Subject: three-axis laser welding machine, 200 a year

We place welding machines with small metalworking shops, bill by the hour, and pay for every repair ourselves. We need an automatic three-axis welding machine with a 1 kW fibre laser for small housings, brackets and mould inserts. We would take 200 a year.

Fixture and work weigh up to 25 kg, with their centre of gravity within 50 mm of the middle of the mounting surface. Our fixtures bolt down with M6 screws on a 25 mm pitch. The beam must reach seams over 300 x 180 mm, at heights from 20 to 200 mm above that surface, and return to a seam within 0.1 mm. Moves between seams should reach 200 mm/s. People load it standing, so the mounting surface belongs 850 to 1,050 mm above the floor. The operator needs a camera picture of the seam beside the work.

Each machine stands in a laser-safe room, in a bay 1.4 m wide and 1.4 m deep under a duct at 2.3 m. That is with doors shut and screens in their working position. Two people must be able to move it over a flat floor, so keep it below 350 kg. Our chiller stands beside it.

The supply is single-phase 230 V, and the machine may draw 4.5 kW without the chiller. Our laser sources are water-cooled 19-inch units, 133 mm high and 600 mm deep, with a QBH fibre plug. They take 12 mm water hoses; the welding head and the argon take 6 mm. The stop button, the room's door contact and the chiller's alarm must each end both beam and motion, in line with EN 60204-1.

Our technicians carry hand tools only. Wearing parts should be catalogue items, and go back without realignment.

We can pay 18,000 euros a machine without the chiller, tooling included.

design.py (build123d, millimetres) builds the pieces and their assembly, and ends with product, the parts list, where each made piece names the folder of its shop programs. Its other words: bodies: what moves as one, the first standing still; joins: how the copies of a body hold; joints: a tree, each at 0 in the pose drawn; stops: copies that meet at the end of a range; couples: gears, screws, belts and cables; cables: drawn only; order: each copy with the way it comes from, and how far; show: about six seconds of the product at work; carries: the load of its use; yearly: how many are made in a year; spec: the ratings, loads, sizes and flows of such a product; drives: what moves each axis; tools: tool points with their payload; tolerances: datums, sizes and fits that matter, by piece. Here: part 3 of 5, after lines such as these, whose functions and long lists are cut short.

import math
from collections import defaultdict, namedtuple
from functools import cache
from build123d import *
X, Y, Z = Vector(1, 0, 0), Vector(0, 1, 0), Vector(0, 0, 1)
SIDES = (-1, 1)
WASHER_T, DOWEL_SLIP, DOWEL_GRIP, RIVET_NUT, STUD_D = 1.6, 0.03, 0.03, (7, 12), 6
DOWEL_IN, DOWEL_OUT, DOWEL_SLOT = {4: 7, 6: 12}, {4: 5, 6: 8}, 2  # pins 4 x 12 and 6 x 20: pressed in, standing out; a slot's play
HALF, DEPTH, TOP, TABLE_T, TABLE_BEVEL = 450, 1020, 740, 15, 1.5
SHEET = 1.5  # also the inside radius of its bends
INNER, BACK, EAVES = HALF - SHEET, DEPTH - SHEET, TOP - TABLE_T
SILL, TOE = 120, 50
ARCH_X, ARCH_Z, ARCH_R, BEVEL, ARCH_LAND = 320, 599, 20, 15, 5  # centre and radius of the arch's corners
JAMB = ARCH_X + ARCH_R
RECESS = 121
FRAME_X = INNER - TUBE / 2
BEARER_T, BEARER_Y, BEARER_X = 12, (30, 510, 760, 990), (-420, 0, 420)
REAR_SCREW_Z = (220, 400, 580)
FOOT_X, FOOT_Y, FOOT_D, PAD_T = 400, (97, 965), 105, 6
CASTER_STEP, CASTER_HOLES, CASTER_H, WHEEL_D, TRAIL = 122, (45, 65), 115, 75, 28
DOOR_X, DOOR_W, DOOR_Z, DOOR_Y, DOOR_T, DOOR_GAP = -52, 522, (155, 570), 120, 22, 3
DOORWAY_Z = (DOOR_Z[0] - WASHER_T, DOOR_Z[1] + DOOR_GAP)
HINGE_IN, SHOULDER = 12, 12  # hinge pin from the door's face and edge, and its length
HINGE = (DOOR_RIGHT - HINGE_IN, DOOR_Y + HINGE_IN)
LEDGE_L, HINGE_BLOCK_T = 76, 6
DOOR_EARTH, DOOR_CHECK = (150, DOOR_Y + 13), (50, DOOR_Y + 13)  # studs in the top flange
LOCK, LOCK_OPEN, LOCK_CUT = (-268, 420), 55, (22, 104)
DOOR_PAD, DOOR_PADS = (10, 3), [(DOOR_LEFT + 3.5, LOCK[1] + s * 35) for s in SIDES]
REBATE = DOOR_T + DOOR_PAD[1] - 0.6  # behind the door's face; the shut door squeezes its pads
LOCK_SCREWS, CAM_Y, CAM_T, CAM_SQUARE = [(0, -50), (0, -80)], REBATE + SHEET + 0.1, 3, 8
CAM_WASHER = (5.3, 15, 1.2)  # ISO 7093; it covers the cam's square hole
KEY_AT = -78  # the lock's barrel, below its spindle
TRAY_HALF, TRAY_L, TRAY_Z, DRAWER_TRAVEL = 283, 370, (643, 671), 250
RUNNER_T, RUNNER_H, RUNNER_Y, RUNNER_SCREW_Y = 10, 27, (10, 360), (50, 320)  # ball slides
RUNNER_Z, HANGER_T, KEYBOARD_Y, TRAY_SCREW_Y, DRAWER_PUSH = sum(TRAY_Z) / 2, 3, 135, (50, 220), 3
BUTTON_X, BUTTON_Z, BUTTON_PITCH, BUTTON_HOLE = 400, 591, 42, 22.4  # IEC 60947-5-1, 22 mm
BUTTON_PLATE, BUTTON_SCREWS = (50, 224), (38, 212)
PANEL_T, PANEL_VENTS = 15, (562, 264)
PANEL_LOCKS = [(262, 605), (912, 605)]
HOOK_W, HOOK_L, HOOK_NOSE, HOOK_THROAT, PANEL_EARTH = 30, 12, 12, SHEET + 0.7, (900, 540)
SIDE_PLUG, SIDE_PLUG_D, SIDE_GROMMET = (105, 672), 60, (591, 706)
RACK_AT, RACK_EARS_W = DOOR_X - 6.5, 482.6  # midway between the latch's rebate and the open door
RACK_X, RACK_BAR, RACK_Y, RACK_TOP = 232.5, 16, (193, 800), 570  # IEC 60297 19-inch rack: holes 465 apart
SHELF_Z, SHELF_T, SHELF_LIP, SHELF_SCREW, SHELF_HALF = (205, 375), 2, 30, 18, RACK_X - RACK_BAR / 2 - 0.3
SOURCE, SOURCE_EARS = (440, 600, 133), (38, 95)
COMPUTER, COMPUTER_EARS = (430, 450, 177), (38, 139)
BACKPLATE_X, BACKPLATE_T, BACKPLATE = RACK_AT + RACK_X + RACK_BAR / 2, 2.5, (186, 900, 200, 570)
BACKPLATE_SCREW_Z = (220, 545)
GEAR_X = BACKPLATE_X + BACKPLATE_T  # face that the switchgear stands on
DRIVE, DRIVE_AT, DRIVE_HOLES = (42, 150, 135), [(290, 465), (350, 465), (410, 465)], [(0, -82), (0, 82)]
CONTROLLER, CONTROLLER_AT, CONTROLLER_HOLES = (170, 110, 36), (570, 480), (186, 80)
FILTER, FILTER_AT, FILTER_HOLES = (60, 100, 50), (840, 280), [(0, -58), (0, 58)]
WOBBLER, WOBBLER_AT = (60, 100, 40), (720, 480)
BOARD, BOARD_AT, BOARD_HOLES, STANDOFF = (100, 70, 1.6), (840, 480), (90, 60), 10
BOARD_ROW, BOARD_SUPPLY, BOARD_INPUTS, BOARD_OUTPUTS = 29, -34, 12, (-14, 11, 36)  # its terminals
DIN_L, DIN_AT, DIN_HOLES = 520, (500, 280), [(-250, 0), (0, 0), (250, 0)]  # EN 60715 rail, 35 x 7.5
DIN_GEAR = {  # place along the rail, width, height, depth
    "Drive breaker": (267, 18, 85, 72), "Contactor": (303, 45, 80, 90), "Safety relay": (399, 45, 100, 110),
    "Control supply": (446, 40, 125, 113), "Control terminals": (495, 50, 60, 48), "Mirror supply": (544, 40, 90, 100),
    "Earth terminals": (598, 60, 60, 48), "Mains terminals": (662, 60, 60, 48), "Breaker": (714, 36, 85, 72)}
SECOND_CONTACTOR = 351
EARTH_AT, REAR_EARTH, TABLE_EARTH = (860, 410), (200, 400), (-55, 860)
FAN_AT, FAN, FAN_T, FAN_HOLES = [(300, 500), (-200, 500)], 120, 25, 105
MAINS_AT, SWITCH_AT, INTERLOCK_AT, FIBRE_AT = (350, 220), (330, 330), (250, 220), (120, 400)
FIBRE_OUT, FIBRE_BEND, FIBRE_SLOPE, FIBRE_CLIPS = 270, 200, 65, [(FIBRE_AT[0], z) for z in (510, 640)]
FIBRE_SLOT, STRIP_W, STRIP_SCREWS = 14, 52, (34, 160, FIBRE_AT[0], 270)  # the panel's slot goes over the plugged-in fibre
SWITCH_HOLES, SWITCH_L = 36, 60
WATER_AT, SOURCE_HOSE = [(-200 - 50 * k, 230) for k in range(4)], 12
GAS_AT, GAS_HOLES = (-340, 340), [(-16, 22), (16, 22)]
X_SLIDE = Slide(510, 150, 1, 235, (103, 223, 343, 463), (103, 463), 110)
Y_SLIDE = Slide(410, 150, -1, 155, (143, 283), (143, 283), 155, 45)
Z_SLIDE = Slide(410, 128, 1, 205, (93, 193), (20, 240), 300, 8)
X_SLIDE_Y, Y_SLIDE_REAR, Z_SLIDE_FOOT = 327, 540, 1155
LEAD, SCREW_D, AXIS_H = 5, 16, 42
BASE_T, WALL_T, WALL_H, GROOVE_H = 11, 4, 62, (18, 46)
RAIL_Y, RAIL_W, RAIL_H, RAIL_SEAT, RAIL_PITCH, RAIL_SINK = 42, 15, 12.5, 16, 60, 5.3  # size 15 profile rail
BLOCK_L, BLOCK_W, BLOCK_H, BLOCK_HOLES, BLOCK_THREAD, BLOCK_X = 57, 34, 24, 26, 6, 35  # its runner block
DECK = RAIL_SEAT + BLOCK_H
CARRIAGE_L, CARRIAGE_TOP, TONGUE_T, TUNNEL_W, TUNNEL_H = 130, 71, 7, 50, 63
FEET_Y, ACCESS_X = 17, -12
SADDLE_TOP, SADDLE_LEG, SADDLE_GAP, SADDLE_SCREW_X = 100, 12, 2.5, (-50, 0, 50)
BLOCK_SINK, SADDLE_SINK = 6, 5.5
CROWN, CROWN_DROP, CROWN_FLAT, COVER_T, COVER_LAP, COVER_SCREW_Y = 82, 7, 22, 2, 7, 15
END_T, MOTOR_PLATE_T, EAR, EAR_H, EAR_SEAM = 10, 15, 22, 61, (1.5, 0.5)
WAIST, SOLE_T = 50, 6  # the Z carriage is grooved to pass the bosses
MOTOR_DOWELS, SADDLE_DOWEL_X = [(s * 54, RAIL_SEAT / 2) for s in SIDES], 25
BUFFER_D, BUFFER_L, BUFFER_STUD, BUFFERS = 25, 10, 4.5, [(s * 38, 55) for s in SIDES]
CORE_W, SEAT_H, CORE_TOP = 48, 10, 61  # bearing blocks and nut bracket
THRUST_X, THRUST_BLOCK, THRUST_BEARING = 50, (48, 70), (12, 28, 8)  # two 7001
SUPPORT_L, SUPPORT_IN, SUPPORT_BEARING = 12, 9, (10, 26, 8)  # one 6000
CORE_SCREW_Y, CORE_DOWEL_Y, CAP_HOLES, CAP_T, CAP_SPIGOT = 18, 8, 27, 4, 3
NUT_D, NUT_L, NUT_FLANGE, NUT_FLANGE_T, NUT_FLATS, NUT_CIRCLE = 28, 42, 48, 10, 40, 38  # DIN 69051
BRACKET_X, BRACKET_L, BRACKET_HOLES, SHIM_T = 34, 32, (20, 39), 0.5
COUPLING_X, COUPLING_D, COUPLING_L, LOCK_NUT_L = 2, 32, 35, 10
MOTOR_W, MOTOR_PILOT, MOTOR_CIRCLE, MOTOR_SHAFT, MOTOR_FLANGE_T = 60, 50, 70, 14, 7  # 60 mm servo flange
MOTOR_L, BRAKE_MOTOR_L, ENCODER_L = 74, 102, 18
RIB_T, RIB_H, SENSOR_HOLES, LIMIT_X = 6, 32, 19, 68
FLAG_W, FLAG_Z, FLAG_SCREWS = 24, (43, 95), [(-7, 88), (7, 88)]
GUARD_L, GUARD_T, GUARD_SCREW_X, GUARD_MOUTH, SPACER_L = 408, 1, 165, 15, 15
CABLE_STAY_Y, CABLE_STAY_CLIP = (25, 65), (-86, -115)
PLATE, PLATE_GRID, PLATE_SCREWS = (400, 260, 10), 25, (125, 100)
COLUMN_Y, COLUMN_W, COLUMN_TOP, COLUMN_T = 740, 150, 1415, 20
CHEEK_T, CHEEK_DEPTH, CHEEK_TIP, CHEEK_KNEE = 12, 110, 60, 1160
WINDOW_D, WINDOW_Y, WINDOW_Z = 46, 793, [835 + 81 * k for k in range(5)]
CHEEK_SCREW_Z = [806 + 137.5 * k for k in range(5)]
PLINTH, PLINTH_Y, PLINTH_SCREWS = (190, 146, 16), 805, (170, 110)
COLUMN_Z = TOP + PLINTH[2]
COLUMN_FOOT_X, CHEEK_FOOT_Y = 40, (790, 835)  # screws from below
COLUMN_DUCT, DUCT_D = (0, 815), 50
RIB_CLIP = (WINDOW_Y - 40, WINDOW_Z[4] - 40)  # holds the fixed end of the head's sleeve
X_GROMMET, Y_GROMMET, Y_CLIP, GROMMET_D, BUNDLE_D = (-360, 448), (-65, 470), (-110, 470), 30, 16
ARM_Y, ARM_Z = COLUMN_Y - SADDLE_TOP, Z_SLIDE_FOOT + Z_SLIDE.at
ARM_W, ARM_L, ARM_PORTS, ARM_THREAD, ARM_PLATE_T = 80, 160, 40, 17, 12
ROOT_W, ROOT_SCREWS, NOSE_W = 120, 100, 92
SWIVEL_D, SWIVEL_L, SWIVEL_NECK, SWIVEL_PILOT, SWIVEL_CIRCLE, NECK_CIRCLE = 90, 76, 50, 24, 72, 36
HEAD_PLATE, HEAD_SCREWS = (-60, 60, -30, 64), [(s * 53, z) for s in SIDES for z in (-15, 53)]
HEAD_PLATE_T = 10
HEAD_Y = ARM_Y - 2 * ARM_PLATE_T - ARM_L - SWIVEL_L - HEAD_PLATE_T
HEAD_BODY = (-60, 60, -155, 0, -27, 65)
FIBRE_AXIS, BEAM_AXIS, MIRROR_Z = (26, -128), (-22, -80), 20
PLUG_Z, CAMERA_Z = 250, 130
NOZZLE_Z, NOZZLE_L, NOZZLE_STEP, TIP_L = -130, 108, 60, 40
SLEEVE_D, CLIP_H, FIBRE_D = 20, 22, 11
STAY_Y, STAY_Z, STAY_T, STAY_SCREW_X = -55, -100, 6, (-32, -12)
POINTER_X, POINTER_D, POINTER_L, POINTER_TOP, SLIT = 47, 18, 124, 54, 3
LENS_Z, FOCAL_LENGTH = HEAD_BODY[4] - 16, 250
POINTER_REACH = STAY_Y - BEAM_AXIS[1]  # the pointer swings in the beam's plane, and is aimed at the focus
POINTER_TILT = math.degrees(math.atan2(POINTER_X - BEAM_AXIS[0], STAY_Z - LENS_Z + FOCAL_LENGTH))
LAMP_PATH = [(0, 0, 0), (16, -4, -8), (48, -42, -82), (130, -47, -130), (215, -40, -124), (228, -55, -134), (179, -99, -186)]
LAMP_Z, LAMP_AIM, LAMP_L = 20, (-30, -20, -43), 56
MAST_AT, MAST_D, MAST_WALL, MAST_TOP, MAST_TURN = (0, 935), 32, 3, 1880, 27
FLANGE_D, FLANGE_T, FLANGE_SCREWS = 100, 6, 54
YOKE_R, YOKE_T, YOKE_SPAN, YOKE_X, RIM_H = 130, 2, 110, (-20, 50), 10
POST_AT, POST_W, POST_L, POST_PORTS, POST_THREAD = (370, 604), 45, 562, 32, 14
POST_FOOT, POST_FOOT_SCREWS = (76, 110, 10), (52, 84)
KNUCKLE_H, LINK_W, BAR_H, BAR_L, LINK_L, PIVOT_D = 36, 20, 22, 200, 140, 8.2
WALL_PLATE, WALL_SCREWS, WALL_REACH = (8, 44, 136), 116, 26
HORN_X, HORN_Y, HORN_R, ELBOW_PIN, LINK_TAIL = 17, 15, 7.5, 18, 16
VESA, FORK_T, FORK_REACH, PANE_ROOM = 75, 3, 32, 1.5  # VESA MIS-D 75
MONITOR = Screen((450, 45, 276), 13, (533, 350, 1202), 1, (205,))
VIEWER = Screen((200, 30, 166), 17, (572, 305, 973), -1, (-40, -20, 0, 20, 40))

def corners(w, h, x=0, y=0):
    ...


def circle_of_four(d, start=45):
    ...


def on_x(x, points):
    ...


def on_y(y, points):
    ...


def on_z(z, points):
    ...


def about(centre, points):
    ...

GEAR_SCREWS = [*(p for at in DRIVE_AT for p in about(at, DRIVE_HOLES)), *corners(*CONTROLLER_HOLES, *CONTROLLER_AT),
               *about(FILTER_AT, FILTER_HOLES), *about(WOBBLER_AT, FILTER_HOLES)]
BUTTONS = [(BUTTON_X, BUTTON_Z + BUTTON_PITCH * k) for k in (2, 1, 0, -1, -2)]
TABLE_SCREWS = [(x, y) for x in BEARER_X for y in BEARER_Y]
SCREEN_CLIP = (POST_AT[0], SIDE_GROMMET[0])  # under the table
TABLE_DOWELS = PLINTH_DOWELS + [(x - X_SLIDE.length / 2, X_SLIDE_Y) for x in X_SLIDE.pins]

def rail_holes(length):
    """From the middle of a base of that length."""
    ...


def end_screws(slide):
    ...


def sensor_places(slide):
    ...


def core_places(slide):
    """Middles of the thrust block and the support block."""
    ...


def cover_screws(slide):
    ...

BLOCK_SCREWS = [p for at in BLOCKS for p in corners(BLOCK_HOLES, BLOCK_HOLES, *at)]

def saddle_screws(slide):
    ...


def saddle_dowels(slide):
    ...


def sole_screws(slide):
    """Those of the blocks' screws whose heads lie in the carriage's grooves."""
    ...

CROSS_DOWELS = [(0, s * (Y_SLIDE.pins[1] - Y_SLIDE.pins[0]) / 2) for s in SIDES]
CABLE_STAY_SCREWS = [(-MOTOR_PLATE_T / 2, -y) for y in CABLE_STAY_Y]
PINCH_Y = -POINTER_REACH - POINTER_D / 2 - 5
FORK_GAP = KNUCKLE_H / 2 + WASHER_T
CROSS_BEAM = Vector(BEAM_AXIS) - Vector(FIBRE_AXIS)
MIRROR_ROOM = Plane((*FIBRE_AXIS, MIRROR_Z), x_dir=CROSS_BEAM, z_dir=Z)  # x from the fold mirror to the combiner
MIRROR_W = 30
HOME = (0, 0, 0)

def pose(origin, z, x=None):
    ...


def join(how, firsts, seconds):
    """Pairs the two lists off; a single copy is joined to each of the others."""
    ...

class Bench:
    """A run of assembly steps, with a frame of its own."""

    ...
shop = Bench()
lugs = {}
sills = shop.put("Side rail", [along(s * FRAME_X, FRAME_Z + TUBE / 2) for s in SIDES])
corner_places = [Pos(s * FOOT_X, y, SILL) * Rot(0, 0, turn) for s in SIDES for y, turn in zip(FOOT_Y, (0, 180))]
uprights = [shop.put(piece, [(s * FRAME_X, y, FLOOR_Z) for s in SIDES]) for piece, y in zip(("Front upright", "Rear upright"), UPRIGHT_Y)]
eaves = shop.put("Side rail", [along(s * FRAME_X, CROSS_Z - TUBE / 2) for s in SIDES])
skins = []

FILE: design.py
for s, piece, x in zip(SIDES, ("Left skin", "Right skin"), (-HALF, INNER)):
    wall = Bench()
    skins += wall.put(piece, [(x, 0, 0)])
    join("press", wall.insert("Clinch nut M6", on_x(s * INNER, PANEL_LOCKS), X * -s), skins[-1:])
    shop.take(piece.lower(), wall, X * s, 100)
join("weld", skins, sills)
join("weld", skins, eaves)
join("weld", shop.put("Table bearer", [(0, BEARER_Y[0], EAVES - BEARER_T)]), skins)
portal = Bench()
surround = portal.put("Front surround")
join("press", portal.insert("Clinch nut M3", on_y(SHEET, corners(*BUTTON_SCREWS, BUTTON_X, BUTTON_Z)), Y), surround)
arch_corners = [pose((ARCH_X, 0, ARCH_Z), -Y, X), pose((-ARCH_X, 0, ARCH_Z), -Y, Z)]
join("weld", portal.put("Arch corner", arch_corners, Y), surround)
liner = portal.put("Arch liner", come=Y)
join("weld", liner, surround)
recess = portal.put("Front panel", come=Y)
join("weld", recess, liner)
join("weld", portal.put("Hinge block", [(*HINGE, DOORWAY_Z[0] - SHEET - HINGE_BLOCK_T), (*HINGE, DOORWAY_Z[1] + SHEET)], Y), recess)
shop.take("portal", portal, -Y, 200)
join("weld", surround, skins)

for place, swing in zip(corner_places, (25, -140, 25, -205)):
    caster = place * Pos(0, CASTER_STEP, 0)
    wheel = caster * Rot(0, 0, swing) * pose((0, -TRAIL, WHEEL_D / 2 - CASTER_H), X)
    shop.step(shop.copies("Caster plate", [caster]) + shop.copies("Caster fork", [caster * Rot(0, 0, swing)])
              + shop.copies("Caster wheel", [wheel]), -Z, 100)
    for s in SIDES:
        pair = [caster.position + (s * CASTER_HOLES[0] / 2, k * CASTER_HOLES[1] / 2, -3) for k in SIDES]
        shop.insert("Cap screw M6x12", pair, -Z, travel=14)
        shop.then(X * s * 120)
feet = [(s * FOOT_X, y) for s in SIDES for y in FOOT_Y]
for k, at in enumerate(feet):
    foot = Bench(Pos(*at))
    foot.step(foot.copies("Levelling foot", [HOME]) + foot.copies("Foot pad", [HOME]), Z, 0)
    foot.put("Nut M16", [(0, 0, SILL - 14.8)])
    shop.take(f"foot {k + 1}", foot, -Z, 60)

nuts = shop.insert("Rivet nut", [(s * FRAME_X, BACK, z) for s in SIDES for z in REAR_SCREW_Z], Y)
join("crimp", nuts, uprights[1])
join("snap", shop.insert("Blanking plug", on_x(HALF, [SIDE_PLUG]), X), skins[1:])
join("snap", shop.insert("Side grommet", on_x(HALF, [SIDE_GROMMET]), X), skins[1:])
shop.put("Button plate", [(BUTTON_X, 0, BUTTON_Z)], -Y)
shop.insert("Button screw M3x6", on_y(-SHEET, corners(*BUTTON_SCREWS, BUTTON_X, BUTTON_Z)), -Y)
for kind, spots in (("Emergency stop", BUTTONS[:1]), ("Red button", BUTTONS[1:2]), ("Green button", BUTTONS[2:])):
    spots = [pose(p, -Y) for p in on_y(-SHEET, spots)]
    shop.step(shop.copies(kind + " switch", spots) + shop.copies(kind + " cap", spots), -Y, 60)
shop.insert("Ring nut M22", on_y(SHEET, BUTTONS), Y, travel=50)

# Shelves: their lips spring out to the welded posts
for k, z in enumerate(SHELF_Z):
    shelf = Bench(Pos(RACK_AT, 0, z))
    pan = shelf.put("Shelf")
    for s in SIDES:
        x = s * (SHELF_HALF - SHELF_T)
        join("press", shelf.insert("Clinch nut M5", [(x, y, -SHELF_SCREW) for y in RACK_Y], X * -s), pan)
    shop.take(f"shelf {k + 1}", shelf, Y, 900)
    for s in SIDES:
        shop.insert("Cap screw M5x25", [(RACK_AT + s * (RACK_X + RACK_BAR / 2), y, z - SHELF_SCREW) for y in RACK_Y], X * s)

# Backplate: its bench has the cabinet's y and z as x and y
gear = Bench(Plane.YZ.offset(GEAR_X).location)
backplate = gear.put("Backplate", [Plane.YZ.offset(BACKPLATE_T).location.inverse()])
join("press", gear.put("Standoff", on_z(-BACKPLATE_T, corners(*BOARD_HOLES, *BOARD_AT)), -Z), backplate)
join("press", gear.put("Earth stud", on_z(-BACKPLATE_T, [EARTH_AT]), -Z), backplate)
join("press", gear.insert("Clinch nut M4", on_z(-BACKPLATE_T, GEAR_SCREWS + about(DIN_AT, DIN_HOLES)), -Z), backplate)
for z, piece in enumerate(("Earth lug", "Earth lug", "Nut M6")):
    gear.put(piece, on_z(z, [EARTH_AT]))
gear.put("Servo drive", on_z(0, DRIVE_AT))
gear.put("Motion controller", on_z(0, [CONTROLLER_AT]))
gear.put("Mains filter", on_z(0, [FILTER_AT]))
gear.put("Mirror driver", on_z(0, [WOBBLER_AT]))
gear.insert("Button screw M4x8", on_z(2, GEAR_SCREWS), Z)
din_rail = gear.put("DIN rail", on_z(0, [DIN_AT]))
gear.insert("Button screw M4x6", on_z(1, about(DIN_AT, DIN_HOLES)), Z)
for name, (y, *_) in reversed(DIN_GEAR.items()):
    join("snap", gear.put(name, [(y, DIN_AT[1], 0)]), din_rail)
join("snap", gear.put("Contactor", [(SECOND_CONTACTOR, DIN_AT[1], 0)]), din_rail)
gear.put("Relay board", on_z(STANDOFF - BACKPLATE_T, [BOARD_AT]))
gear.insert("Button screw M3x6", on_z(STANDOFF - BACKPLATE_T + BOARD[2], corners(*BOARD_HOLES, *BOARD_AT)), Z)
shop.take("backplate", gear, X, 30)
shop.then(Y * DEPTH)
shop.insert("Button screw M5x10", [(GEAR_X, y, z) for y in RACK_Y for z in BACKPLATE_SCREW_Z], X, travel=160)
shop.then(Y * DEPTH)
shop.put("Sleeve clip", [(RACK_AT - RACK_X, RACK_Y[1], RACK_TOP)])
for s, name, eye in zip(SIDES, ("frame check", "frame"), ("Cord eye", "Earth lug")):
    lugs[name] = Vector(RACK_AT + s * RACK_X, RACK_Y[0], RACK_TOP)
    shop.put(eye, [lugs[name]], Z, 15)
    shop.then(X * -s * 60, Y * DEPTH)
    shop.insert("Cap screw M6x10", [lugs[name] + Z], Z, travel=20)
    shop.then(X * -s * 60, Y * DEPTH)

# Source and computer
RACK_FACE = RACK_Y[0] - RACK_BAR / 2
for piece, z, ears in zip(("Laser source", "Computer"), SHELF_Z, (SOURCE_EARS, COMPUTER_EARS)):
    shop.put(piece, [(RACK_AT, RACK_FACE, z)], -Y, 850)
    shop.insert("Cap screw M6x12", [(RACK_AT + s * RACK_X, RACK_FACE - 3, z + h) for s in SIDES for h in ears], -Y)

# Door
door = Bench(body="door")
leaf = door.put("Door")
for z, way in zip(DOOR_Z, (Z, -Z)):
    join("press", door.put("Hinge standoff", [pose((*HINGE, z), way)], -way), leaf)
lugs["door"] = door.stud(leaf, (*DOOR_EARTH, DOOR_Z[1]), -Z)
lugs["door check"] = door.stud(leaf, (*DOOR_CHECK, DOOR_Z[1]), -Z, "Cord eye")
lock = Pos(LOCK[0], DOOR_Y, LOCK[1])
turned_lock = lock * Rot(0, -LOCK_OPEN, 0)
keyhole = lock * pose((0, -9, KEY_AT), -Y, X)
door.step(door.copies("Lock case", [lock]) + door.copies("Lock barrel", [keyhole]) + door.copies("Keys", [keyhole])
          + door.copies("Lock handle", [turned_lock], "latch"), -Y, 60)
door.put("Lock strap", [lock], Y)
door.insert("Button screw M4x8", on_y(DOOR_Y + 16.2, about(LOCK, LOCK_SCREWS)), Y)
door.put("Latch cam", [turned_lock], Y, body="latch")
door.insert("Cam washer", on_y(DOOR_Y + CAM_Y + CAM_T, [LOCK]), Y, "latch")
door.insert("Button screw M5x10", on_y(DOOR_Y + CAM_Y + CAM_T + CAM_WASHER[2], [LOCK]), Y, "latch")
join("glue", shop.put("Door pad", [pose(p, Y) for p in on_y(DOOR_Y + REBATE, DOOR_PADS)], -Y), recess)
shop.put("Nylon washer M6", [(*HINGE, DOORWAY_Z[0])], -Y, 200)
shop.take("door", door, -Y, 200)
for z, way in zip(DOOR_Z, (-Z, Z)):
    shop.insert("Hinge screw", [(*HINGE, z)], way, "door")

# Keyboard drawer
for s in SIDES:
    at = Pos(s * (TRAY_HALF + RUNNER_T), 0, RUNNER_Z) * Rot(0, 90 - 90 * s, 0)
    shop.step(shop.copies("Drawer runner", [at]) + shop.copies("Drawer slider", [at], "drawer"), -Y, 400)
    shop.insert("Button screw M4x6", [(s * (TRAY_HALF + RUNNER_T + HANGER_T), y, RUNNER_Z) for y in RUNNER_SCREW_Y], X * s)
drawer = Bench(body="drawer")
tray = drawer.put("Drawer tray")
join("weld", drawer.put("Drawer front", [(0, -DRAWER_PUSH, 0)], -Y), tray)  # spot welds
join("rests", drawer.put("Keyboard", [(0, KEYBOARD_Y, TRAY_Z[0] + SHEET)]), tray)
shop.take("drawer", drawer, -Y, 400)
for s in SIDES:
    shop.insert("Button screw M4x6", [(s * (TRAY_HALF - SHEET), y, RUNNER_Z) for y in TRAY_SCREW_Y], X * -s, "drawer", 30)
    shop.then(Y * 30, Z * 200)

# Table top
slab = Bench()
table = slab.put("Table top", [(0, 0, TOP)])
join("press", slab.put("Dowel 6x20", on_z(TOP - DOWEL_IN[6], TABLE_DOWELS)), table)
lugs["table"] = Vector(*TABLE_EARTH, EAVES)
slab.insert("Earth lug", [lugs["table"]], -Z)
slab.insert("Cap screw M6x10", [lugs["table"] - Z], -Z)
slab.put("Cable clip", [pose((*SCREEN_CLIP, EAVES), -Z, X)], -Z)
shop.take("table", slab, Z, 100)
shop.insert("Sunk screw M8x25", on_z(TOP, TABLE_SCREWS), Z)
join("snap", shop.insert("Table grommet", on_z(TOP, [X_GROMMET, Y_GROMMET]), Z), table)

joints, stops, couples, drives = [], [], [], []

def build_slide(axis, slide, frame, carrier):
    """Builds one ball-screw slide aside, bolts it to its carrier, closes it, and lists its joints."""
    name, moving, spindle = axis.lower(), f"{axis.lower()} carriage", f"{axis.lower()} screw"
    family, size, motor = ("Z", "Short", "Brake motor") if axis == "Z" else ("Table", "Long" if axis == "X" else "Short", "Servo motor")
    length, half, side = slide.length, slide.width / 2, slide.side
    thrust_x, support_x = core_places(slide)
    nut_x, seat_x = slide.at + BRACKET_X - BRACKET_L / 2, support_x - SUPPORT_BEARING[2] / 2

    def coaxial(x, way=X):
        return pose((x, 0, AXIS_H), way, Y * side)

    core = Bench(frame, carrier)
    screw, nut = core.step(core.copies(f"{size} ball screw", [coaxial(0)], spindle)
                           + core.copies(f"{size} ball nut", [coaxial(nut_x)], moving), X, 0)
    core.put("Nut bracket", [(slide.at + BRACKET_X, 0, 0)], X, length, moving)
    core.insert("Cap screw M5x20", on_x(nut_x - NUT_FLANGE_T, about((0, AXIS_H), circle_of_four(NUT_CIRCLE))), -X, moving)
    core.put("Thrust block", [(thrust_x, 0, 0)], -X)
    core.put("Support block", [Pos(support_x, 0, 0) * Rot(0, 0, 180)], X)
    for kind, x, come in (("Thrust", THRUST_X + THRUST_BEARING[2], -X), ("Thrust", THRUST_X, -X), ("Support", seat_x, X)):
        inner = core.copies(f"{kind} bearing inner ring", [coaxial(x)], spindle)
        core.step(inner + core.copies(f"{kind} bearing outer ring", [coaxial(x)]), come, 60)
        join("press", inner, [screw])
    core.put("Lock nut", [coaxial(THRUST_X, -X)], -X, body=spindle)
    core.put("Bearing cap", [coaxial(THRUST_X, -X)], -X)
    core.insert("Cap screw M3x10", on_x(THRUST_X - CAP_SPIGOT - CAP_T, corners(CAP_HOLES, CAP_HOLES, y=AXIS_H)), -X)
    join("snap", core.put("E-clip", [coaxial(seat_x + SUPPORT_BEARING[2])], Y * -side, 30, spindle), [screw])
    coupling = core.put("Coupling", [coaxial(COUPLING_X)], -X, body=spindle)

    unit = Bench(frame, carrier)
    base = unit.put(f"{axis} base")
    unit.put(f"{size} rail", [(length / 2, s * RAIL_Y, RAIL_SEAT) for s in SIDES])
    rail_screws = [(length / 2 + x, s * RAIL_Y) for x in rail_holes(length) for s in SIDES]
    unit.insert("Cap screw M4x16", on_z(RAIL_SEAT + RAIL_H - RAIL_SINK, rail_screws), Z)
    for x in (-BLOCK_X, BLOCK_X):
        unit.put(f"{size} rail block", [(slide.at + x, s * RAIL_Y, RAIL_SEAT) for s in SIDES], X, length, moving)
    join("press", unit.put("Dowel 4x12", [(x, s * CORE_DOWEL_Y, SEAT_H - DOWEL_IN[4]) for x in core_places(slide) for s in SIDES]), base)
    join("press", unit.insert("Dowel 4x12", on_x(DOWEL_IN[4], MOTOR_DOWELS), -X), base)
    unit.take(f"{name} spindle", core, Z, 100)
    unit.insert("Cap screw M5x12", [(x, s * CORE_SCREW_Y, 6) for x in core_places(slide) for s in SIDES], -Z)
    unit.put("Nut shim", [(slide.at + BRACKET_X, 0, TUNNEL_H)], body=moving)
    rider, low = Bench(frame * Pos(slide.at, 0, 0), moving), sole_screws(slide)
    deck = rider.put(f"{family} carriage")
    join("press", rider.put("Dowel 4x12", on_z(CARRIAGE_TOP - DOWEL_IN[4], saddle_dowels(slide))), deck)
    unit.take(moving, rider, *((X, length) if low else (Z, 100)))
    # A fixture on the base's and the carriage's dowels holds the carriage square while the blocks' screws are tightened.
    rider.steps = unit.steps
    rider.insert("Cap screw M4x30", on_z(CARRIAGE_TOP - BLOCK_SINK, [p for p in BLOCK_SCREWS if p not in low]), Z)
    if low:
        rider.insert("Cap screw M4x10", on_z(DECK + SOLE_T, low), Z)
    unit.insert("Cap screw M4x12", on_z(CARRIAGE_TOP - 4, corners(*BRACKET_HOLES, slide.at + BRACKET_X)), Z, moving)
    ends = ((f"{family} motor plate", Rot(0, 0, 180), -X, -MOTOR_PLATE_T, slide.spare, slide.spare + BUFFER_L + CARRIAGE_L / 2),
            (f"{axis} end plate", Pos(length, 0, 0), X, length + END_T, 0, length - BUFFER_L - CARRIAGE_L / 2))
    for piece, at, out, face, spare, reach in ends:
        end = Bench(frame * at, carrier)
        end.put(piece)
        if spare:
            end.insert("Short stop post" if axis == "Z" else "Stop post", on_x(0, BUFFERS), -X)
        buffers = end.insert("Rubber buffer", on_x(-spare, BUFFERS), -X)
        unit.take(f"{name} {piece.split(' ', 1)[1]}", end, out, 60)
        unit.insert("Cap screw M4x16" if out.X > 0 else "Cap screw M4x20", on_x(face - 4.5 * out.X, end_screws(slide)), out)
        stops.append({"joint": name, "at": reach - slide.at, "between": [deck[0], buffers[0]]})
    motor_l = BRAKE_MOTOR_L if axis == "Z" else MOTOR_L
    stator = unit.copies(f"{motor} stator", [coaxial(-MOTOR_PLATE_T)])
    rotor = unit.copies(f"{motor} rotor", [coaxial(-MOTOR_PLATE_T)], spindle)
    unit.step(stator + rotor + unit.copies(f"{motor} encoder", [coaxial(-MOTOR_PLATE_T - motor_l)]), -X, 60)
    unit.insert("Cap screw M5x20", on_x(-MOTOR_PLATE_T - MOTOR_FLANGE_T, about((0, AXIS_H), circle_of_four(MOTOR_CIRCLE))), -X)
    join("clamp", coupling, [screw] + rotor)  # by the coupling's own two screws, which aren't drawn
    if axis == "Y":
        unit.put("Cable stay", [(0, 0, 1 - STAY_T)], -Z)
        unit.insert("Cap screw M4x12", on_z(1 - STAY_T, CABLE_STAY_SCREWS), -Z)
        unit.put("Sleeve clip", [pose((*CABLE_STAY_CLIP, 1), Z, Y)])
    outward, rib = Rot(0, 0, 90 - 90 * side), half + RIB_T
    unit.put("Slot sensor", [Pos(x, side * rib, RIB_H) * outward for x in sensor_places(slide)], Y * side)
    ears = [(x + s * SENSOR_HOLES / 2, RIB_H) for x in sensor_places(slide) for s in SIDES]
    unit.insert("Button screw M3x8", on_y(side * (rib + 3), ears), Y * side)

    site = Bench(frame, carrier)
    site.steps = shop.steps
    site.take(f"{name} slide", unit, Z, 150)
    site.insert("Cap screw M6x25", [(x, s * FEET_Y, BASE_T) for x in slide.feet for s in SIDES], Z, travel=100)
    site.put(f"{axis} cover")
    site.insert("Button screw M3x8", on_z(CROWN, cover_screws(slide)), Z)
    if axis == "Z":
        site.put("Z saddle", [(slide.at, 0, 0)], body=moving)
    else:
        bridge = Bench(rider.frame, moving)
        arch = bridge.put("Table saddle")
        join("press", bridge.put("Dowel 6x20", on_z(SADDLE_TOP - DOWEL_IN[6], CROSS_DOWELS)), arch)
        site.take(f"{name} saddle", bridge, Z, 100)
    site.insert("Cap screw M4x30", on_z(SADDLE_TOP - SADDLE_SINK, about((slide.at, 0), saddle_screws(slide))), Z, moving)
    site.put("Sensor flag", [Pos(slide.at, side * (half + SADDLE_LEG), 0) * outward], body=moving)
    site.insert("Button screw M3x8", on_y(side * (half + SADDLE_LEG + SHEET), about((slide.at, 0), FLAG_SCREWS)), Y * side, moving)
    guard = [(length / 2 + s * GUARD_SCREW_X, RIB_H) for s in SIDES]
    site.insert("Spacer", on_y(side * rib, guard), Y * side)
    site.put("Sensor cover", [Pos(length / 2, side * (rib + SPACER_L), 0) * outward], Y * side)
    site.insert("Button screw M3x6", on_y(side * (rib + SPACER_L + GUARD_T), guard), Y * side)

    line = {"on": carrier, "at": unit.point(slide.at, 0, AXIS_H), "axis": unit.way(X)}
    joints.append({"name": name, "type": "slide", "moves": moving, "range": [stop["at"] for stop in stops[-2:]], **line})
    joints.append({"name": spindle, "type": "hinge", "moves": spindle, **line})
    couples.append({"follows": spindle, "drive": name, "ratio": -360 / LEAD, "between": [screw, nut], "unit": True})
    # Drive 3 is limited to rated torque, to spare the Z rails' screws in a crash; drives 1 and 2 still need the same limit
    drives.append({"joint": name, "by": stator + rotor, "rated": 694, "peak": 694 if axis == "Z" else 2060,
                   "speed": 250, "brake": axis == "Z"})
    return unit


x_slide = build_slide("X", X_SLIDE, Pos(-X_SLIDE.length / 2, X_SLIDE_Y, TOP), "cabinet")
shop.put("Sleeve clip", [(*Y_CLIP, TOP)])
CROSS_X = X_SLIDE.at - X_SLIDE.length / 2
y_slide = build_slide("Y", Y_SLIDE, pose((CROSS_X, Y_SLIDE_REAR, TOP + SADDLE_TOP), Z, -Y), "x carriage")
PLATE_AT = y_slide.point(Y_SLIDE.at, 0, SADDLE_TOP)
shop.put("Work plate", [PLATE_AT], body="y carriage")
shop.insert("Sunk screw M6x20", [PLATE_AT + (x, y, PLATE[2]) for x, y in corners(*PLATE_SCREWS)], Z, "y carriage")

# Column
column = Bench()
web = column.put("Column plate", [(0, COLUMN_Y, COLUMN_Z)])
join("press", column.insert("Dowel 6x20", [(0, COLUMN_Y + DOWEL_IN[6], Z_SLIDE_FOOT + z) for z in Z_SLIDE.pins], -Y), web)
for s, piece in zip(SIDES, ("Left rib", "Right rib")):
    column.put(piece, [(s * (COLUMN_W / 2 - CHEEK_T), COLUMN_Y, COLUMN_Z)], X * s)
    column.insert("Sunk screw M6x20", [(s * COLUMN_W / 2, COLUMN_Y + COLUMN_T / 2, z) for z in CHEEK_SCREW_Z], X * s)
column.put("Column foot", [(0, 0, TOP)], -Z)
column.insert("Cap screw M8x20", [(s * COLUMN_FOOT_X, COLUMN_Y + COLUMN_T / 2, TOP + 9) for s in SIDES], -Z)
column.insert("Cap screw M6x20", [(s * (COLUMN_W - CHEEK_T) / 2, y, TOP + 7) for s in SIDES for y in CHEEK_FOOT_Y], -Z)
join("snap", column.insert("Rib grommet", [(-COLUMN_W / 2, WINDOW_Y, WINDOW_Z[3])], -X), ["Left rib-1"])
join("snap", column.insert("Sleeve grommet", [(-COLUMN_W / 2, WINDOW_Y, WINDOW_Z[4])], -X), ["Left rib-1"])
column.put("Sleeve clip", [pose((-COLUMN_W / 2, *RIB_CLIP), -X, Y + Z)], -X)
shop.take("column", column, Z, 300)
shop.insert("Cap screw M8x30", on_z(COLUMN_Z, corners(*PLINTH_SCREWS, y=PLINTH_Y)), Z)
join("snap", shop.insert("Duct grommet", on_z(COLUMN_Z, [COLUMN_DUCT]), Z, travel=COLUMN_TOP - TOP + 40), table)
z_slide = build_slide("Z", Z_SLIDE, pose((0, COLUMN_Y, Z_SLIDE_FOOT), -Y, Z), "cabinet")

# Arm
arm = Bench(pose((0, ARM_Y, ARM_Z), -Y, X), "z carriage")
nose_z = 2 * ARM_PLATE_T + ARM_L
arm.put("Head arm", [(0, 0, ARM_PLATE_T)])
arm.put("Arm root plate", come=-Z)
arm.insert("Cap screw M6x20", on_z(6.5, corners(ARM_PORTS, ARM_PORTS)), -Z)
arm.put("Arm nose plate", [(0, 0, nose_z - ARM_PLATE_T)])
arm.insert("Cap screw M6x20", on_z(nose_z - 6.5, corners(ARM_PORTS, ARM_PORTS)), Z)
arm.put("Head swivel", [(0, 0, nose_z)])
for piece, z in (("Washer M6", 0), ("Cap screw M6x20", WASHER_T)):
    arm.insert(piece, on_z(nose_z + ARM_PLATE_T - 2 + z, circle_of_four(SWIVEL_CIRCLE, 0)), Z)
shop.take("arm", arm, -Y, 300)
arm.steps = shop.steps
arm.insert("Cap screw M6x16", on_z(ARM_PLATE_T - 6, corners(ROOT_SCREWS, ROOT_SCREWS)), Z)
arm.put("Head plate", [(0, 0, nose_z + SWIVEL_L)])
arm.insert("Cap screw M5x12", on_z(nose_z + SWIVEL_L + HEAD_PLATE_T - 6, circle_of_four(NECK_CIRCLE)), Z)

# Head, from the fibre down along the beam
head = Bench(Pos(0, HEAD_Y, ARM_Z), "z carriage")
head.steps = shop.steps
modules = {
    "Head body": HOME,
    "Socket cap": (*FIBRE_AXIS, 240), "Fibre socket": (*FIBRE_AXIS, 205), "Socket ring": (*FIBRE_AXIS, 169),
    "Collimator tube": (*FIBRE_AXIS, 113), "Upper window": (*FIBRE_AXIS, 123),
    "Collimator cell": (*FIBRE_AXIS, HEAD_BODY[5]), "Collimating lens": (*FIBRE_AXIS, 108),
    "Fold mirror": MIRROR_ROOM.location, "Wobble mirror": MIRROR_ROOM.location * Pos(CROSS_BEAM.length, 0, 0),
    "Wobble galvanometer": MIRROR_ROOM.location * pose((CROSS_BEAM.length, -MIRROR_W / 2, 0), -Y),
    "Camera barrel": (*BEAM_AXIS, HEAD_BODY[5]), "Camera": (*BEAM_AXIS, CAMERA_Z),
    "Focus cell": (*BEAM_AXIS, HEAD_BODY[4]), "Focusing lens": (*BEAM_AXIS, LENS_Z),
    "Window drawer": (*BEAM_AXIS, NOZZLE_Z + 11), "Lower window": (*BEAM_AXIS, NOZZLE_Z + 18), "Gas ring": (*BEAM_AXIS, NOZZLE_Z)}
head.step([name for piece, spot in modules.items() for name in head.copies(piece, [spot])], -Y, 200)
head.insert("Cap screw M5x20", on_y(HEAD_PLATE_T, HEAD_SCREWS), Y)
head.put("Nozzle tube", [(*BEAM_AXIS, NOZZLE_Z)], -Z, 40)
head.put("Nozzle tip", [(*BEAM_AXIS, NOZZLE_Z - NOZZLE_L)], -Z, 40)
join("snap", ["Fibre socket-1"], head.put("Fibre plug", [(*FIBRE_AXIS, PLUG_Z)]))  # locked by a turn of the socket's ring
head.put("Pointer stay", [(0, STAY_Y, STAY_Z)], Y)
head.insert("Button screw M4x12", [(x, STAY_Y + STAY_T, STAY_Z) for x in STAY_SCREW_X], Y)
pointer = Bench(head.frame * Pos(POINTER_X, STAY_Y, STAY_Z) * Rot(0, POINTER_TILT, 0), "z carriage")
collar = pointer.put("Pointer clamp")
join("clamp", collar, pointer.put("Pointer", [(0, -POINTER_REACH, POINTER_TOP - POINTER_L)]))
pointer.insert("Cap screw M4x20", [(POINTER_D / 2 + 3, PINCH_Y, 0)], X)
head.take("pointer", pointer, X, 100)
head.insert("Button screw M4x12", [(POINTER_X, STAY_Y + STAY_T, STAY_Z)], Y)
CLIP_ROOT, LAMP_ROOT = (arm.point(s * NOSE_W / 2, LAMP_Z, nose_z - ARM_PLATE_T / 2) for s in SIDES)
shop.put("Sleeve clip", [pose(CLIP_ROOT, -X, Y)], -X, body="z carriage")
shop.step(shop.copies("Gooseneck", [LAMP_ROOT], "z carriage")
          + shop.copies("Lamp head", [pose(LAMP_ROOT + LAMP_PATH[-1] + X * 8, LAMP_AIM)], "z carriage"), X, 30)

# Fibre mast, TIG welded
mast = Bench(Pos(*MAST_AT, 0))
pole = mast.put("Mast", [(0, 0, TOP + FLANGE_T)])
join("weld", mast.put("Mast flange", [(0, 0, TOP)], -Z), pole)
yoke_at = Rot(0, 0, MAST_TURN) * Pos(0, 0, MAST_TOP - math.sqrt(YOKE_R ** 2 - MAST_D ** 2 / 4))
yoke = mast.put("Fibre yoke", [yoke_at * Pos(YOKE_X[0], 0, 0)])
join("weld", yoke, pole)
join("weld", mast.put("Yoke rim", [yoke_at * Pos(x, 0, 0) for x in (YOKE_X[0] - YOKE_T, YOKE_X[1])]), yoke)
shop.take("mast", mast, Z, 100)
shop.insert("Cap screw M6x20", on_z(TOP + FLANGE_T, corners(FLANGE_SCREWS, FLANGE_SCREWS, *MAST_AT)), Z)

# Screen post
post = Bench(Pos(*POST_AT, TOP))
profile = post.put("Screen post", [(0, 0, POST_FOOT[2])])
post.put("Post foot", come=-Z)
post.insert("Cap screw M5x16", on_z(6, corners(POST_PORTS, POST_PORTS)), -Z)
shop.take("post", post, Z, 100)
shop.insert("Sunk screw M6x20", on_z(TOP + POST_FOOT[2], corners(*POST_FOOT_SCREWS, *POST_AT)), Z)


def build_screen_arm(name, screen, pinned=False):
    """Twin bars and a link on three friction pivots, folded so that the screen stands at its place."""
    wall = Vector(POST_AT[0] + POST_W / 2, POST_AT[1], screen.at[2])
    root, wrist = wall + X * WALL_REACH, Vector(screen.at) + Y * (screen.size[1] + FORK_REACH)
    span = wrist - root
    turn = math.atan2(span.Y, span.X) + screen.elbow * math.acos((BAR_L ** 2 + span.length ** 2 - LINK_L ** 2) / (2 * BAR_L * span.length))
    elbow = root + Vector(math.cos(turn), math.sin(turn)) * BAR_L
    bars, link_, face = (f"{name.lower()} {part}" for part in ("bars", "link", "screen"))

    def pivot(at, height, screw, body):
        for piece, way, travel in ((screw, Z, 105), ("Locknut M8", -Z, 40)):
            shop.insert("Washer M8", [at + way * height], way, body)
            shop.insert(piece, [at + way * (height + WASHER_T)], way, body, travel)

    def washers(at, body):
        return [shop.insert("Friction washer", [at + Z * s * KNUCKLE_H / 2], Z * s, body)[0] for s in SIDES]

    slots = [wall + Z * s * WALL_SCREWS / 2 for s in SIDES]
    shop.put("Slot nut", [pose(p - X * 4, X, Y) for p in slots], Z, POST_L)
    bracket = shop.put("Arm bracket", [wall], X)
    shop.insert("Washer M6", [p + X * WALL_PLATE[0] for p in slots], X)
    shop.insert("Cap screw M6x20", [p + X * (WALL_PLATE[0] + WASHER_T) for p in slots], X)
    discs_ = washers(root, "cabinet")
    twin, pins = [], []
    for s, level in zip(SIDES, ("lower", "upper")):
        bar = Bench(pose(root + Z * s * (FORK_GAP + BAR_H / 2), Z * -s, elbow - root), bars)
        twin += bar.put("Arm bar")
        if pinned:
            pins += bar.put("Dowel 6x20", [(BAR_L - ELBOW_PIN, 0, BAR_H / 2 - DOWEL_IN[6])])
            join("press", pins[-1:], twin[-1:])
            shop.take(f"{name.lower()} {level} bar", bar, X, 100)
        else:
            shop.step(twin[-1:], X, 100)
    pivot(root, FORK_GAP + BAR_H, "Cap screw M8x100", bars)
    middle = shop.put("Arm link", [pose(elbow, Z, wrist - elbow)], -Y, body=link_)
    elbow_discs = shop.put("Friction washer", [elbow + Z * z for z in (-FORK_GAP, KNUCKLE_H / 2)], -Y, body=bars)
    pivot(elbow, FORK_GAP + BAR_H, "Cap screw M8x100", bars)
    wrist_discs = washers(wrist, link_)
    display = Bench(Pos(*screen.at), face)
    display.step(display.copies(f"{name} case", [HOME]) + display.copies(f"{name} panel", [HOME]), Y, 0)
    fork = display.put("Screen fork", [(0, screen.size[1], 0)], Y)
    display.insert("Button screw M4x10", on_y(screen.size[1] + FORK_T, corners(VESA, VESA)), Y)
    shop.take(name.lower(), display, -Y, 100)
    pivot(wrist, FORK_GAP + FORK_T, "Cap screw M8x60", face)
    horns = [round(s * SHOULDER_STOP - math.degrees(turn), 1) for s in SIDES]
    swing = {**ARM_SWING[name], "shoulder": [ARM_SWING[name].get("shoulder", horns[0]), horns[1]]}
    stops.extend({"joint": f"{name.lower()} shoulder", "at": at, "between": [twin[0], bracket[0]]} for at in horns if at in swing["shoulder"])
    if pinned:
        bent = (elbow - root).get_angle(wrist - elbow)
        swing["elbow"] = [round(angle - bent, 1) for angle in (ELBOW_STOP, 180 - ELBOW_STOP)]
        stops.extend({"joint": f"{name.lower()} elbow", "at": at, "between": [middle[0], pins[0]]} for at in swing["elbow"])
    for joint, on, moves, at, grip in (("shoulder", "cabinet", bars, root, (discs_, twin)),
                                       ("elbow", bars, link_, elbow, (elbow_discs, middle)),
                                       ("swivel", link_, face, wrist, (wrist_discs, fork))):
        joints.append({"name": f"{name.lower()} {joint}", "type": "hinge", "on": on, "moves": moves, "at": at, "axis": Z,
                       "range": swing[joint], "holds_by": [copies[0] for copies in grip]})


# Each pivot turns until something meets. Two of the monitor's ranges end at the gooseneck, which would bend aside
horn = Vector(HORN_X - WALL_REACH, WALL_PLATE[1] / 2)
SHOULDER_STOP = math.degrees(math.atan2(horn.Y, horn.X) - math.asin(LINK_W / 2 / horn.length))  # each way from straight out
ELBOW_STOP = math.degrees(math.asin((LINK_W + 6) / 2 / ELBOW_PIN))
ARM_SWING = {"Viewer": {"swivel": [-30, 184]}, "Monitor": {"shoulder": -9, "elbow": [-6, 212], "swivel": [-55, 65]}}
build_screen_arm("Viewer", VIEWER, pinned=True)
build_screen_arm("Monitor", MONITOR)
join("press", shop.put("Post cap", [(*POST_AT, TOP + POST_FOOT[2] + POST_L)]), profile)

rear = Bench()
sheet = rear.put("Rear panel")
rear.put("Fan", [pose(p, -Y, X) for p in on_y(BACK, FAN_AT)], -Y)
rear.put("Gas valve", [pose(p, -Y, X) for p in on_y(BACK, [GAS_AT])], -Y)
rear.insert("Button screw M4x8", on_y(DEPTH, about(GAS_AT, GAS_HOLES)), Y)
fan_screws = [p for at in FAN_AT for p in corners(FAN_HOLES, FAN_HOLES, *at)]
rear.insert("Button screw M4x35", on_y(DEPTH, fan_screws), Y)
rear.insert("Locknut M4", on_y(BACK - FAN_T, fan_screws), -Y)
rear.put("Main switch", [pose(p, -Y, X) for p in on_y(BACK, [SWITCH_AT])], -Y)
rear.put("Switch handle", [pose(p, Y, X) for p in on_y(DEPTH, [SWITCH_AT])], Y)
rear.insert("Button screw M4x12", on_y(DEPTH + 2.5, corners(SWITCH_HOLES, SWITCH_HOLES, *SWITCH_AT)), Y)
for piece, nut, spots in (("Mains gland", "Ring nut M22", [MAINS_AT]), ("Interlock socket", "Ring nut M22", [INTERLOCK_AT]),
                          ("Source union", "Source union nut", WATER_AT[:2]), ("Water union", "Union nut", WATER_AT[2:])):
    rear.insert(piece, on_y(DEPTH, spots), Y)
    rear.insert(nut, on_y(BACK, spots), -Y)
join("press", rear.insert("Clinch nut M4", on_y(BACK, corners(*STRIP_SCREWS)), -Y), sheet)
join("press", rear.insert("Clinch nut M6", on_y(BACK, FIBRE_CLIPS), -Y), sheet)
rear.put("Fibre clip", [pose(p, Y, Z) for p in on_y(DEPTH, FIBRE_CLIPS)], Y)
lugs["rear"] = rear.stud(sheet, on_y(DEPTH, [REAR_EARTH])[0], -Y)
shop.take("rear panel", rear, Y, 100)
shop.insert("Button screw M5x16", [(s * FRAME_X, DEPTH, z) for s in SIDES for z in REAR_SCREW_Z], Y)
join("snap", shop.put("Fibre grommet", [pose(p, Y, X) for p in on_y(DEPTH, [FIBRE_AT])], Y), sheet)
shop.put("Cover strip", come=Y)
shop.insert("Button screw M4x8", on_y(DEPTH + SHEET, corners(*STRIP_SCREWS)), Y)
for s, piece in zip(SIDES, ("Left panel", "Right panel")):
    cover = Bench(Pos(s * HALF, 0, 0))
    lugs[piece] = cover.stud(cover.put(piece), (s * PANEL_T, *PANEL_EARTH), X * -s)
    shop.take(piece.lower(), cover, Y, HOOK_NOSE + 1)
    shop.then(X * s * 100)
    shop.insert("Panel lock", on_x(s * (HALF + PANEL_T), PANEL_LOCKS), X * s)

jamb = Vector(HINGE_IN + DOOR_GAP, HINGE[1] - RECESS)
DOOR_OPEN = round(math.degrees(math.atan2(jamb.X, jamb.Y) + math.acos(HINGE_IN / jamb.length)), 1)
joints += [
    {"name": "door", "type": "hinge", "on": "cabinet", "moves": "door", "at": (*HINGE, sum(DOOR_Z) / 2), "axis": Z,
     "range": [0, DOOR_OPEN], "holds_by": "hand"},
    {"name": "latch", "type": "hinge", "on": "door", "moves": "latch", "at": lock.position, "axis": -Y,
     "range": [-LOCK_OPEN, 90 - LOCK_OPEN], "holds_by": ["Lock case-1", "Lock handle-1"]},
    {"name": "drawer", "type": "slide", "on": "cabinet", "moves": "drawer", "at": (0, TRAY_L / 2, RUNNER_Z), "axis": -Y,
     "range": [-DRAWER_PUSH, DRAWER_TRAVEL]}]  # the slides' catch holds it at 0; a push lets it go
stops += [
    {"joint": "door", "at": 0, "between": ["Door-1", "Door pad-1"]},
    {"joint": "door", "at": DOOR_OPEN, "between": ["Door-1", "Front panel-1"]},
    {"joint": "drawer", "at": -DRAWER_PUSH, "between": ["Drawer front-1", "Front surround-1"]},
    {"joint": "drawer", "at": DRAWER_TRAVEL, "between": ["Drawer slider-1", "Drawer runner-1"]}]


# ---------------------------------------------------------------- Cables, hoses and the fibre
# 230 V 20 A: cord 3 x 6 mm2, gland, main switch, breaker C25 with 30 mA residual-current trip, filter, mains terminals.
#   Earth: a stud of its own, then the earth terminals, with a wire each to frame, table, door, three panels, Y slide and units.
#   By 4 A fuses: control supply 0.7 A, mirror supply 0.4 A; computer 1.2 A and monitor 0.1 A, each by a cord with earth.
#   Through two contactors in series: laser source 14.5 A on 4 mm2, and by the drive breaker C10 three servo drives, 1.1 A each on 1.5 mm2.
# 24 V 5 A, from the control supply through the control terminals: controller and its nine slot sensors 0.8 A, safety relay and
#   contactor coils 0.7 A, relay board 0.6 A, fans 0.35 A, viewer 0.25 A, camera, pointer and lamp 0.3 A.
# +-15 V 2 A, from the mirror supply: mirror driver, with one drive and one feedback cable to the head's galvanometer.
# X, Y and Z motor (1.6 A; X and Y 4.8 A peak): servo drive 1, 2 and 3, each by a power cable 4 x 0.75 mm2 with earth and an encoder cable.
# Z brake, gas valve and laser enable: relays K1, K2 and K3 of the relay board, called by drive 3 and the controller.
# Slot sensors, red and upper green buttons: inputs of the controller. Camera: video to the viewer. Keyboard and monitor: computer.
# The emergency stop and the interlock socket open both channels of the safety relay. Its contacts drop each contactor (2), open the
#   source's interlock (2) and the drives' safe torque off (2), and take the 24 V off the relay board (1): the Z brake falls in, and
#   gas and laser enable go off, whatever K1 to K3 do. The drives brake their motors, and a break contact halts the controller.
# The lowest green button resets it, through both contactors' mirror contacts: a welded one bars the restart.
# Water: 12 l/min to the source by 12 mm hose, 1.5 l/min through plug and head by 6 mm hose. Argon: 15 l/min.
cables = []
CORD, GREY, LIVE, NEUTRAL, EARTH = "black rubber", "#707478 plastic", "#6b3e1e plastic", "#2850b4 plastic", "#8cb428 plastic"
PLUS, HOSE_BLUE, HOSE_ORANGE = "#b42828 plastic", "#3f97e0 plastic", "#f0703c plastic"
FREE = 1000  # bends as wide as the legs allow
Knot = namedtuple("Knot", "body at")


def on(body, points, origin=HOME):
    return [Knot(body, Vector(origin) + p) for p in points]


def knots(path):
    return [p if isinstance(p, Knot) else Knot("cabinet", Vector(p)) for p in path]


def cable(d, finish, path, bend=4):
    """Rounds each corner of the path to `bend` diameters, or to what its legs have room for."""
    path = knots(path)
    legs = [b.at - a.at for a, b in zip(path, path[1:])]
    turns = [0] + [math.tan(math.radians(a.get_angle(b)) / 2) + 0.01 for a, b in zip(legs, legs[1:])] + [0]
    through = []
    for a, b, leg, before, after in zip(path, path[1:], legs, turns, turns[1:]):
        way, radius = leg.normalized(), min(bend * d, leg.length / (before + after))
        start, end = a.at + way * radius * before, b.at - way * radius * after
        if (end - start).length > 2:
            through += [[a.body, start, way], [b.body, end, way]]
        else:
            through.append([b.body, end, way] if before else [a.body, start, way])
    cables.append({"d": d, "finish": finish, "through": through})


def beside(path, distance, angle):
    """The same path, shifted sideways within a bundle."""
    path = knots(path)
    ways = [(b.at - a.at).normalized() for a, b in zip(path, path[1:])]
    shift, shifted = Plane(HOME, z_dir=ways[0]).x_dir.rotate(Axis(HOME, ways[0]), angle) * distance, []
    for knot, before, after in zip(path, ways[:1] + ways, ways + ways[-1:]):
        shift -= before * shift.dot(before + after) / before.dot(before + after)
        shifted.append(Knot(knot.body, knot.at + shift))
    return shifted


# On the backplate the wires lie in three level tracks, joined by two upright ones; their ties aren't drawn
LOW, MIDDLE, HIGH, RISERS, TRACK_END = 190, 366, 595, (235, 770), 930
End = namedtuple("End", "y z track path")
UNITS = {name: (y, DIN_AT[1], w, h) for name, (y, w, h, _) in DIN_GEAR.items()} | {
    "Second contactor": (SECOND_CONTACTOR, DIN_AT[1], *DIN_GEAR["Contactor"][1:3]),
    "Controller": (*CONTROLLER_AT, *CONTROLLER[:2]), "Filter": (*FILTER_AT, *FILTER[:2]), "Mirror driver": (*WOBBLER_AT, *WOBBLER[:2]),
    **{f"{axis} drive": (*at, *DRIVE[:2]) for axis, at in zip("XYZ", DRIVE_AT)}}
wired = defaultdict(int)


def terminal(unit, side):
    """The next free terminal on a unit's top (1) or underside (-1)."""
    y, z, w, h = UNITS[unit]
    wired[unit, side] += 1
    return End(y - w / 2 + 4 + 6 * (wired[unit, side] % (w // 6)), z + side * h / 2, (LOW, MIDDLE, HIGH)[(z > MIDDLE) + (side > 0)], [])


def top(unit):
    return terminal(unit, 1)


def under(unit):
    return terminal(unit, -1)


def via(track, *path):
    """A lead from elsewhere, which joins a track after its last point."""
    return End(knots(path)[-1].at.Y, None, track, list(path))


def board_terminal(x, side):
    y, z = BOARD_AT[0] + x, BOARD_AT[1] + side * BOARD_ROW
    return via(HIGH if side > 0 else MIDDLE, (BACKPLATE_X + STANDOFF + BOARD[2] + 3, y, z))


def wire(d, finish, first, last, bend=4):
    x, lift = GEAR_X + 12 + 5 * (len(cables) % 5), 4 * (len(cables) // 5 % 3 - 1)
    there, back = ([*(end.path or [(x, end.y, end.z)]), (x, end.y, end.track + lift)] for end in (first, last))
    if first.track == last.track and abs(first.y - last.y) < 6 * d and not first.path + last.path and first.z != last.z:
        return cable(d, finish, there + back[:1])  # the terminals face each other
    riser = min(RISERS, key=lambda y: abs(y - first.y) + abs(y - last.y))
    cable(d, finish, there + [(x, riser, end.track + lift) for end in (first, last) if first.track != last.track] + back[::-1], bend)


def from_rear(track, x, y, z, lane=TRACK_END):
    """From the back of a rack unit, or from a fitting in the rear panel."""
    return via(track, (x, y, z), (x, lane, z), *[(x, lane, track)] * (abs(z - track) > 60))


SOURCE_BACK, COMPUTER_BACK = RACK_FACE + SOURCE[1], RACK_FACE + COMPUTER[1]
SWITCH_BACK, CORD_END, LUG = BACK - SWITCH_L, Vector(MAINS_AT[0], DEPTH - 14, MAINS_AT[1]), Vector(GEAR_X + 3, *EARTH_AT)

# Mains
cable(13.5, CORD, [CORD_END, CORD_END + Y * 120, (MAINS_AT[0], DEPTH + 110, 7), (MAINS_AT[0] - 250, DEPTH + 130, 7)], 5)
for s, colour in zip(SIDES, (LIVE, NEUTRAL)):
    x, z = SWITCH_AT[0] + 4 * s, SWITCH_AT[1]
    cable(5, colour, [CORD_END + X * 3 * s, CORD_END + (3 * s, -70, 0), (x, CORD_END.Y - 70, z - 4), (x, SWITCH_BACK, z - 4)])
    wire(5, colour, from_rear(MIDDLE, x, SWITCH_BACK, z + 4), top("Breaker"))
    wire(5, colour, under("Breaker"), under("Filter"))
    wire(5, colour, top("Filter"), top("Mains terminals"))
    wire(5, colour, under("Mains terminals"), under("Second contactor"))
    wire(5, colour, top("Second contactor"), top("Contactor"))
    wire(4.5, colour, under("Contactor"), from_rear(LOW, 40 + 4 * s, SOURCE_BACK, 235))
    wire(3, colour, under("Contactor"), top("Drive breaker"))
    for axis in "XYZ":
        wire(3, colour, under("Drive breaker"), under(f"{axis} drive"))
    for supply in ("Control supply", "Mirror supply"):
        wire(3, colour, under("Mains terminals"), under(supply))
cable(5, EARTH, [CORD_END + Z * 4, CORD_END + (0, -90, 4), (CORD_END.X, TRACK_END, LUG.Z), (LUG.X, TRACK_END, LUG.Z), LUG + Y * 7])
wire(5, EARTH, via(MIDDLE, LUG - Z * 7), top("Earth terminals"))
wire(4.5, EARTH, under("Earth terminals"), from_rear(LOW, 20, SOURCE_BACK, 235))
for unit in ("X drive", "Y drive", "Z drive", "Control supply", "Mirror supply", "Filter"):
    wire(3, EARTH, (top if "drive" in unit else under)("Earth terminals"), under(unit))
BONDS = [via(HIGH, lugs["frame"] + (0, 7, 2), lugs["frame"] + (0, 40, 2), lugs["frame"] + (0, 100, 25)),
         via(HIGH, *on("door", [(-7, 0, -2), (-45, 0, -4)], lugs["door"]), (60, 150, 535), (150, 168, 560), (150, 290, HIGH)),
         via(HIGH, lugs["table"] + (0, 7, -2), lugs["table"] + (0, 40, -2), (TABLE_EARTH[0], TABLE_EARTH[1] + 40, HIGH)),
         via(MIDDLE, *(lugs["rear"] + p for p in ((0, -2, -7), (0, -2, -180), (-40, -88, -180), (-40, -88, -34)))),
         *(via(HIGH, *(lugs[piece] + (-s * x, 0, z) for x, z in ((2, -7), (2, -300), (80, -300), (80, 55))))
           for s, piece in zip(SIDES, ("Left panel", "Right panel")))]
for bond in BONDS:  # those of door and panels hang in a loop, so that they open
    wire(4, EARTH, bond, top("Earth terminals"))

cable(2, "steel", on("door", [(-7, 0, -1), (-40, 0, -4)], lugs["door check"])
      + [(-120, 165, 328), *(lugs["frame check"] + p for p in ((20, -20, 1), (5, -5, 1)))], 20)
wire(6, CORD, top("Mains terminals"), from_rear(MIDDLE, 110, COMPUTER_BACK, 410))

# Low voltage and signals
for colour in (PLUS, NEUTRAL):
    wire(2.5, colour, top("Control supply"), top("Control terminals"))
    wire(2.5, colour, top("Control terminals"), top("Safety relay"))
    wire(2.5, colour, top("Control terminals"), under("Controller"))
    wire(2.5, colour, under("Safety relay"), under("Contactor"))
    wire(2.5, colour, under("Safety relay"), under("Second contactor"))
for first, last in (("Safety relay", "Contactor"), ("Contactor", "Second contactor"), ("Second contactor", "Safety relay")):
    wire(2.5, PLUS, top(first), top(last))  # the loop through the mirror contacts
wire(2.5, PLUS, top("Safety relay"), board_terminal(BOARD_SUPPLY, -1))
wire(2.5, NEUTRAL, top("Control terminals"), board_terminal(BOARD_SUPPLY + 5, -1))
for unit in ("X drive", "Y drive", "Z drive", "Controller"):
    wire(4, GREY, top("Safety relay"), under(unit))
wire(4, GREY, under("Safety relay"), from_rear(LOW, -20, SOURCE_BACK, 235))
wire(4, GREY, under("Z drive"), board_terminal(BOARD_INPUTS, -1))
wire(4, GREY, under("Controller"), board_terminal(BOARD_INPUTS + 10, -1))
wire(4, GREY, board_terminal(BOARD_OUTPUTS[1], 1), from_rear(HIGH, GAS_AT[0], BACK - 31, GAS_AT[1] + 48))
wire(4, GREY, board_terminal(BOARD_OUTPUTS[2], 1), from_rear(HIGH, -20, SOURCE_BACK, 300))
wire(4, GREY, top("Mirror supply"), top("Mirror driver"))
wire(4, GREY, under("Controller"), top("Mirror driver"))
wire(5, GREY, under("Controller"), from_rear(MIDDLE, 20, SOURCE_BACK, 315))
wire(5, GREY, top("Controller"), from_rear(HIGH, 60, COMPUTER_BACK, 500, 700))
wire(5, GREY, under("Safety relay"), from_rear(LOW, INTERLOCK_AT[0], DEPTH - 14, INTERLOCK_AT[1]))
for x, z in FAN_AT:
    wire(3, CORD, top("Control terminals"), from_rear(MIDDLE, x + 40, BACK - FAN_T, z - 54))
for k, (x, z) in enumerate(BUTTONS):
    lead = via(HIGH, (x, 45 - SHEET, z), (x, 100, z), (JAMB + 30, 160, HIGH + 4 * k), (JAMB - 20, 190, HIGH + 4 * k))
    wire(4, GREY, lead, top("Controller" if 0 < k < len(BUTTONS) - 1 else "Safety relay"))
KEY_Z = TRAY_Z[0] + 12
cable(3, CORD, on("drawer", [(0, KEYBOARD_Y + 67.5, KEY_Z), (0, 260, KEY_Z), (0, 330, KEY_Z + 8), (0, TRAY_L + 30, KEY_Z + 8)])
      + [(0, 480, 560), (-230, 380, 560), (-200, 680, 560), (-200, 680, 500), (-200, COMPUTER_BACK, 500)], 10)

# Slides: power, encoder, brake and sensor leads meet in one bundle for each
DUCT = Vector(*COLUMN_DUCT, TOP)
STAY_CLIP = y_slide.point(*CABLE_STAY_CLIP, 1 + CLIP_H)
# Both clips face left, so the Y slide's sleeve rolls in a U behind the X slide, at a radius of 90 over the whole stroke
Y_SLEEVE = on("x carriage", [(6, 0, 0), (-40, 0, 0)], STAY_CLIP) + [
    (-315, 668, TOP + CLIP_H), *((Y_CLIP[0] + x, Y_CLIP[1], TOP + CLIP_H) for x in (-205, 6))]
Y_BEND = 4.5 * SLEEVE_D
cable(SLEEVE_D, CORD, Y_SLEEVE, Y_BEND / SLEEVE_D)
BUNDLES = {
    "X": [(X_GROMMET[0], X_GROMMET[1] - 32, TOP + 32), (*X_GROMMET, TOP + 32), (*X_GROMMET, HIGH), (100, X_GROMMET[1], HIGH)],
    "Y": on("x carriage", [(20, 0, 0), (7, 0, 0)], STAY_CLIP) + Y_SLEEVE[1:] + [(*Y_GROMMET, z) for z in (TOP + CLIP_H + 17, TOP + 3, HIGH)]
    + [(0, 540, HIGH), (150, X_GROMMET[1], HIGH)],
    "Z": [(-110, 740, WINDOW_Z[3] - 10), (-110, WINDOW_Y, WINDOW_Z[3]), (-30, WINDOW_Y, WINDOW_Z[3]), DUCT + (-12, -4, 120),
          DUCT + (-12, -4, -120), (100, 865, HIGH)]}
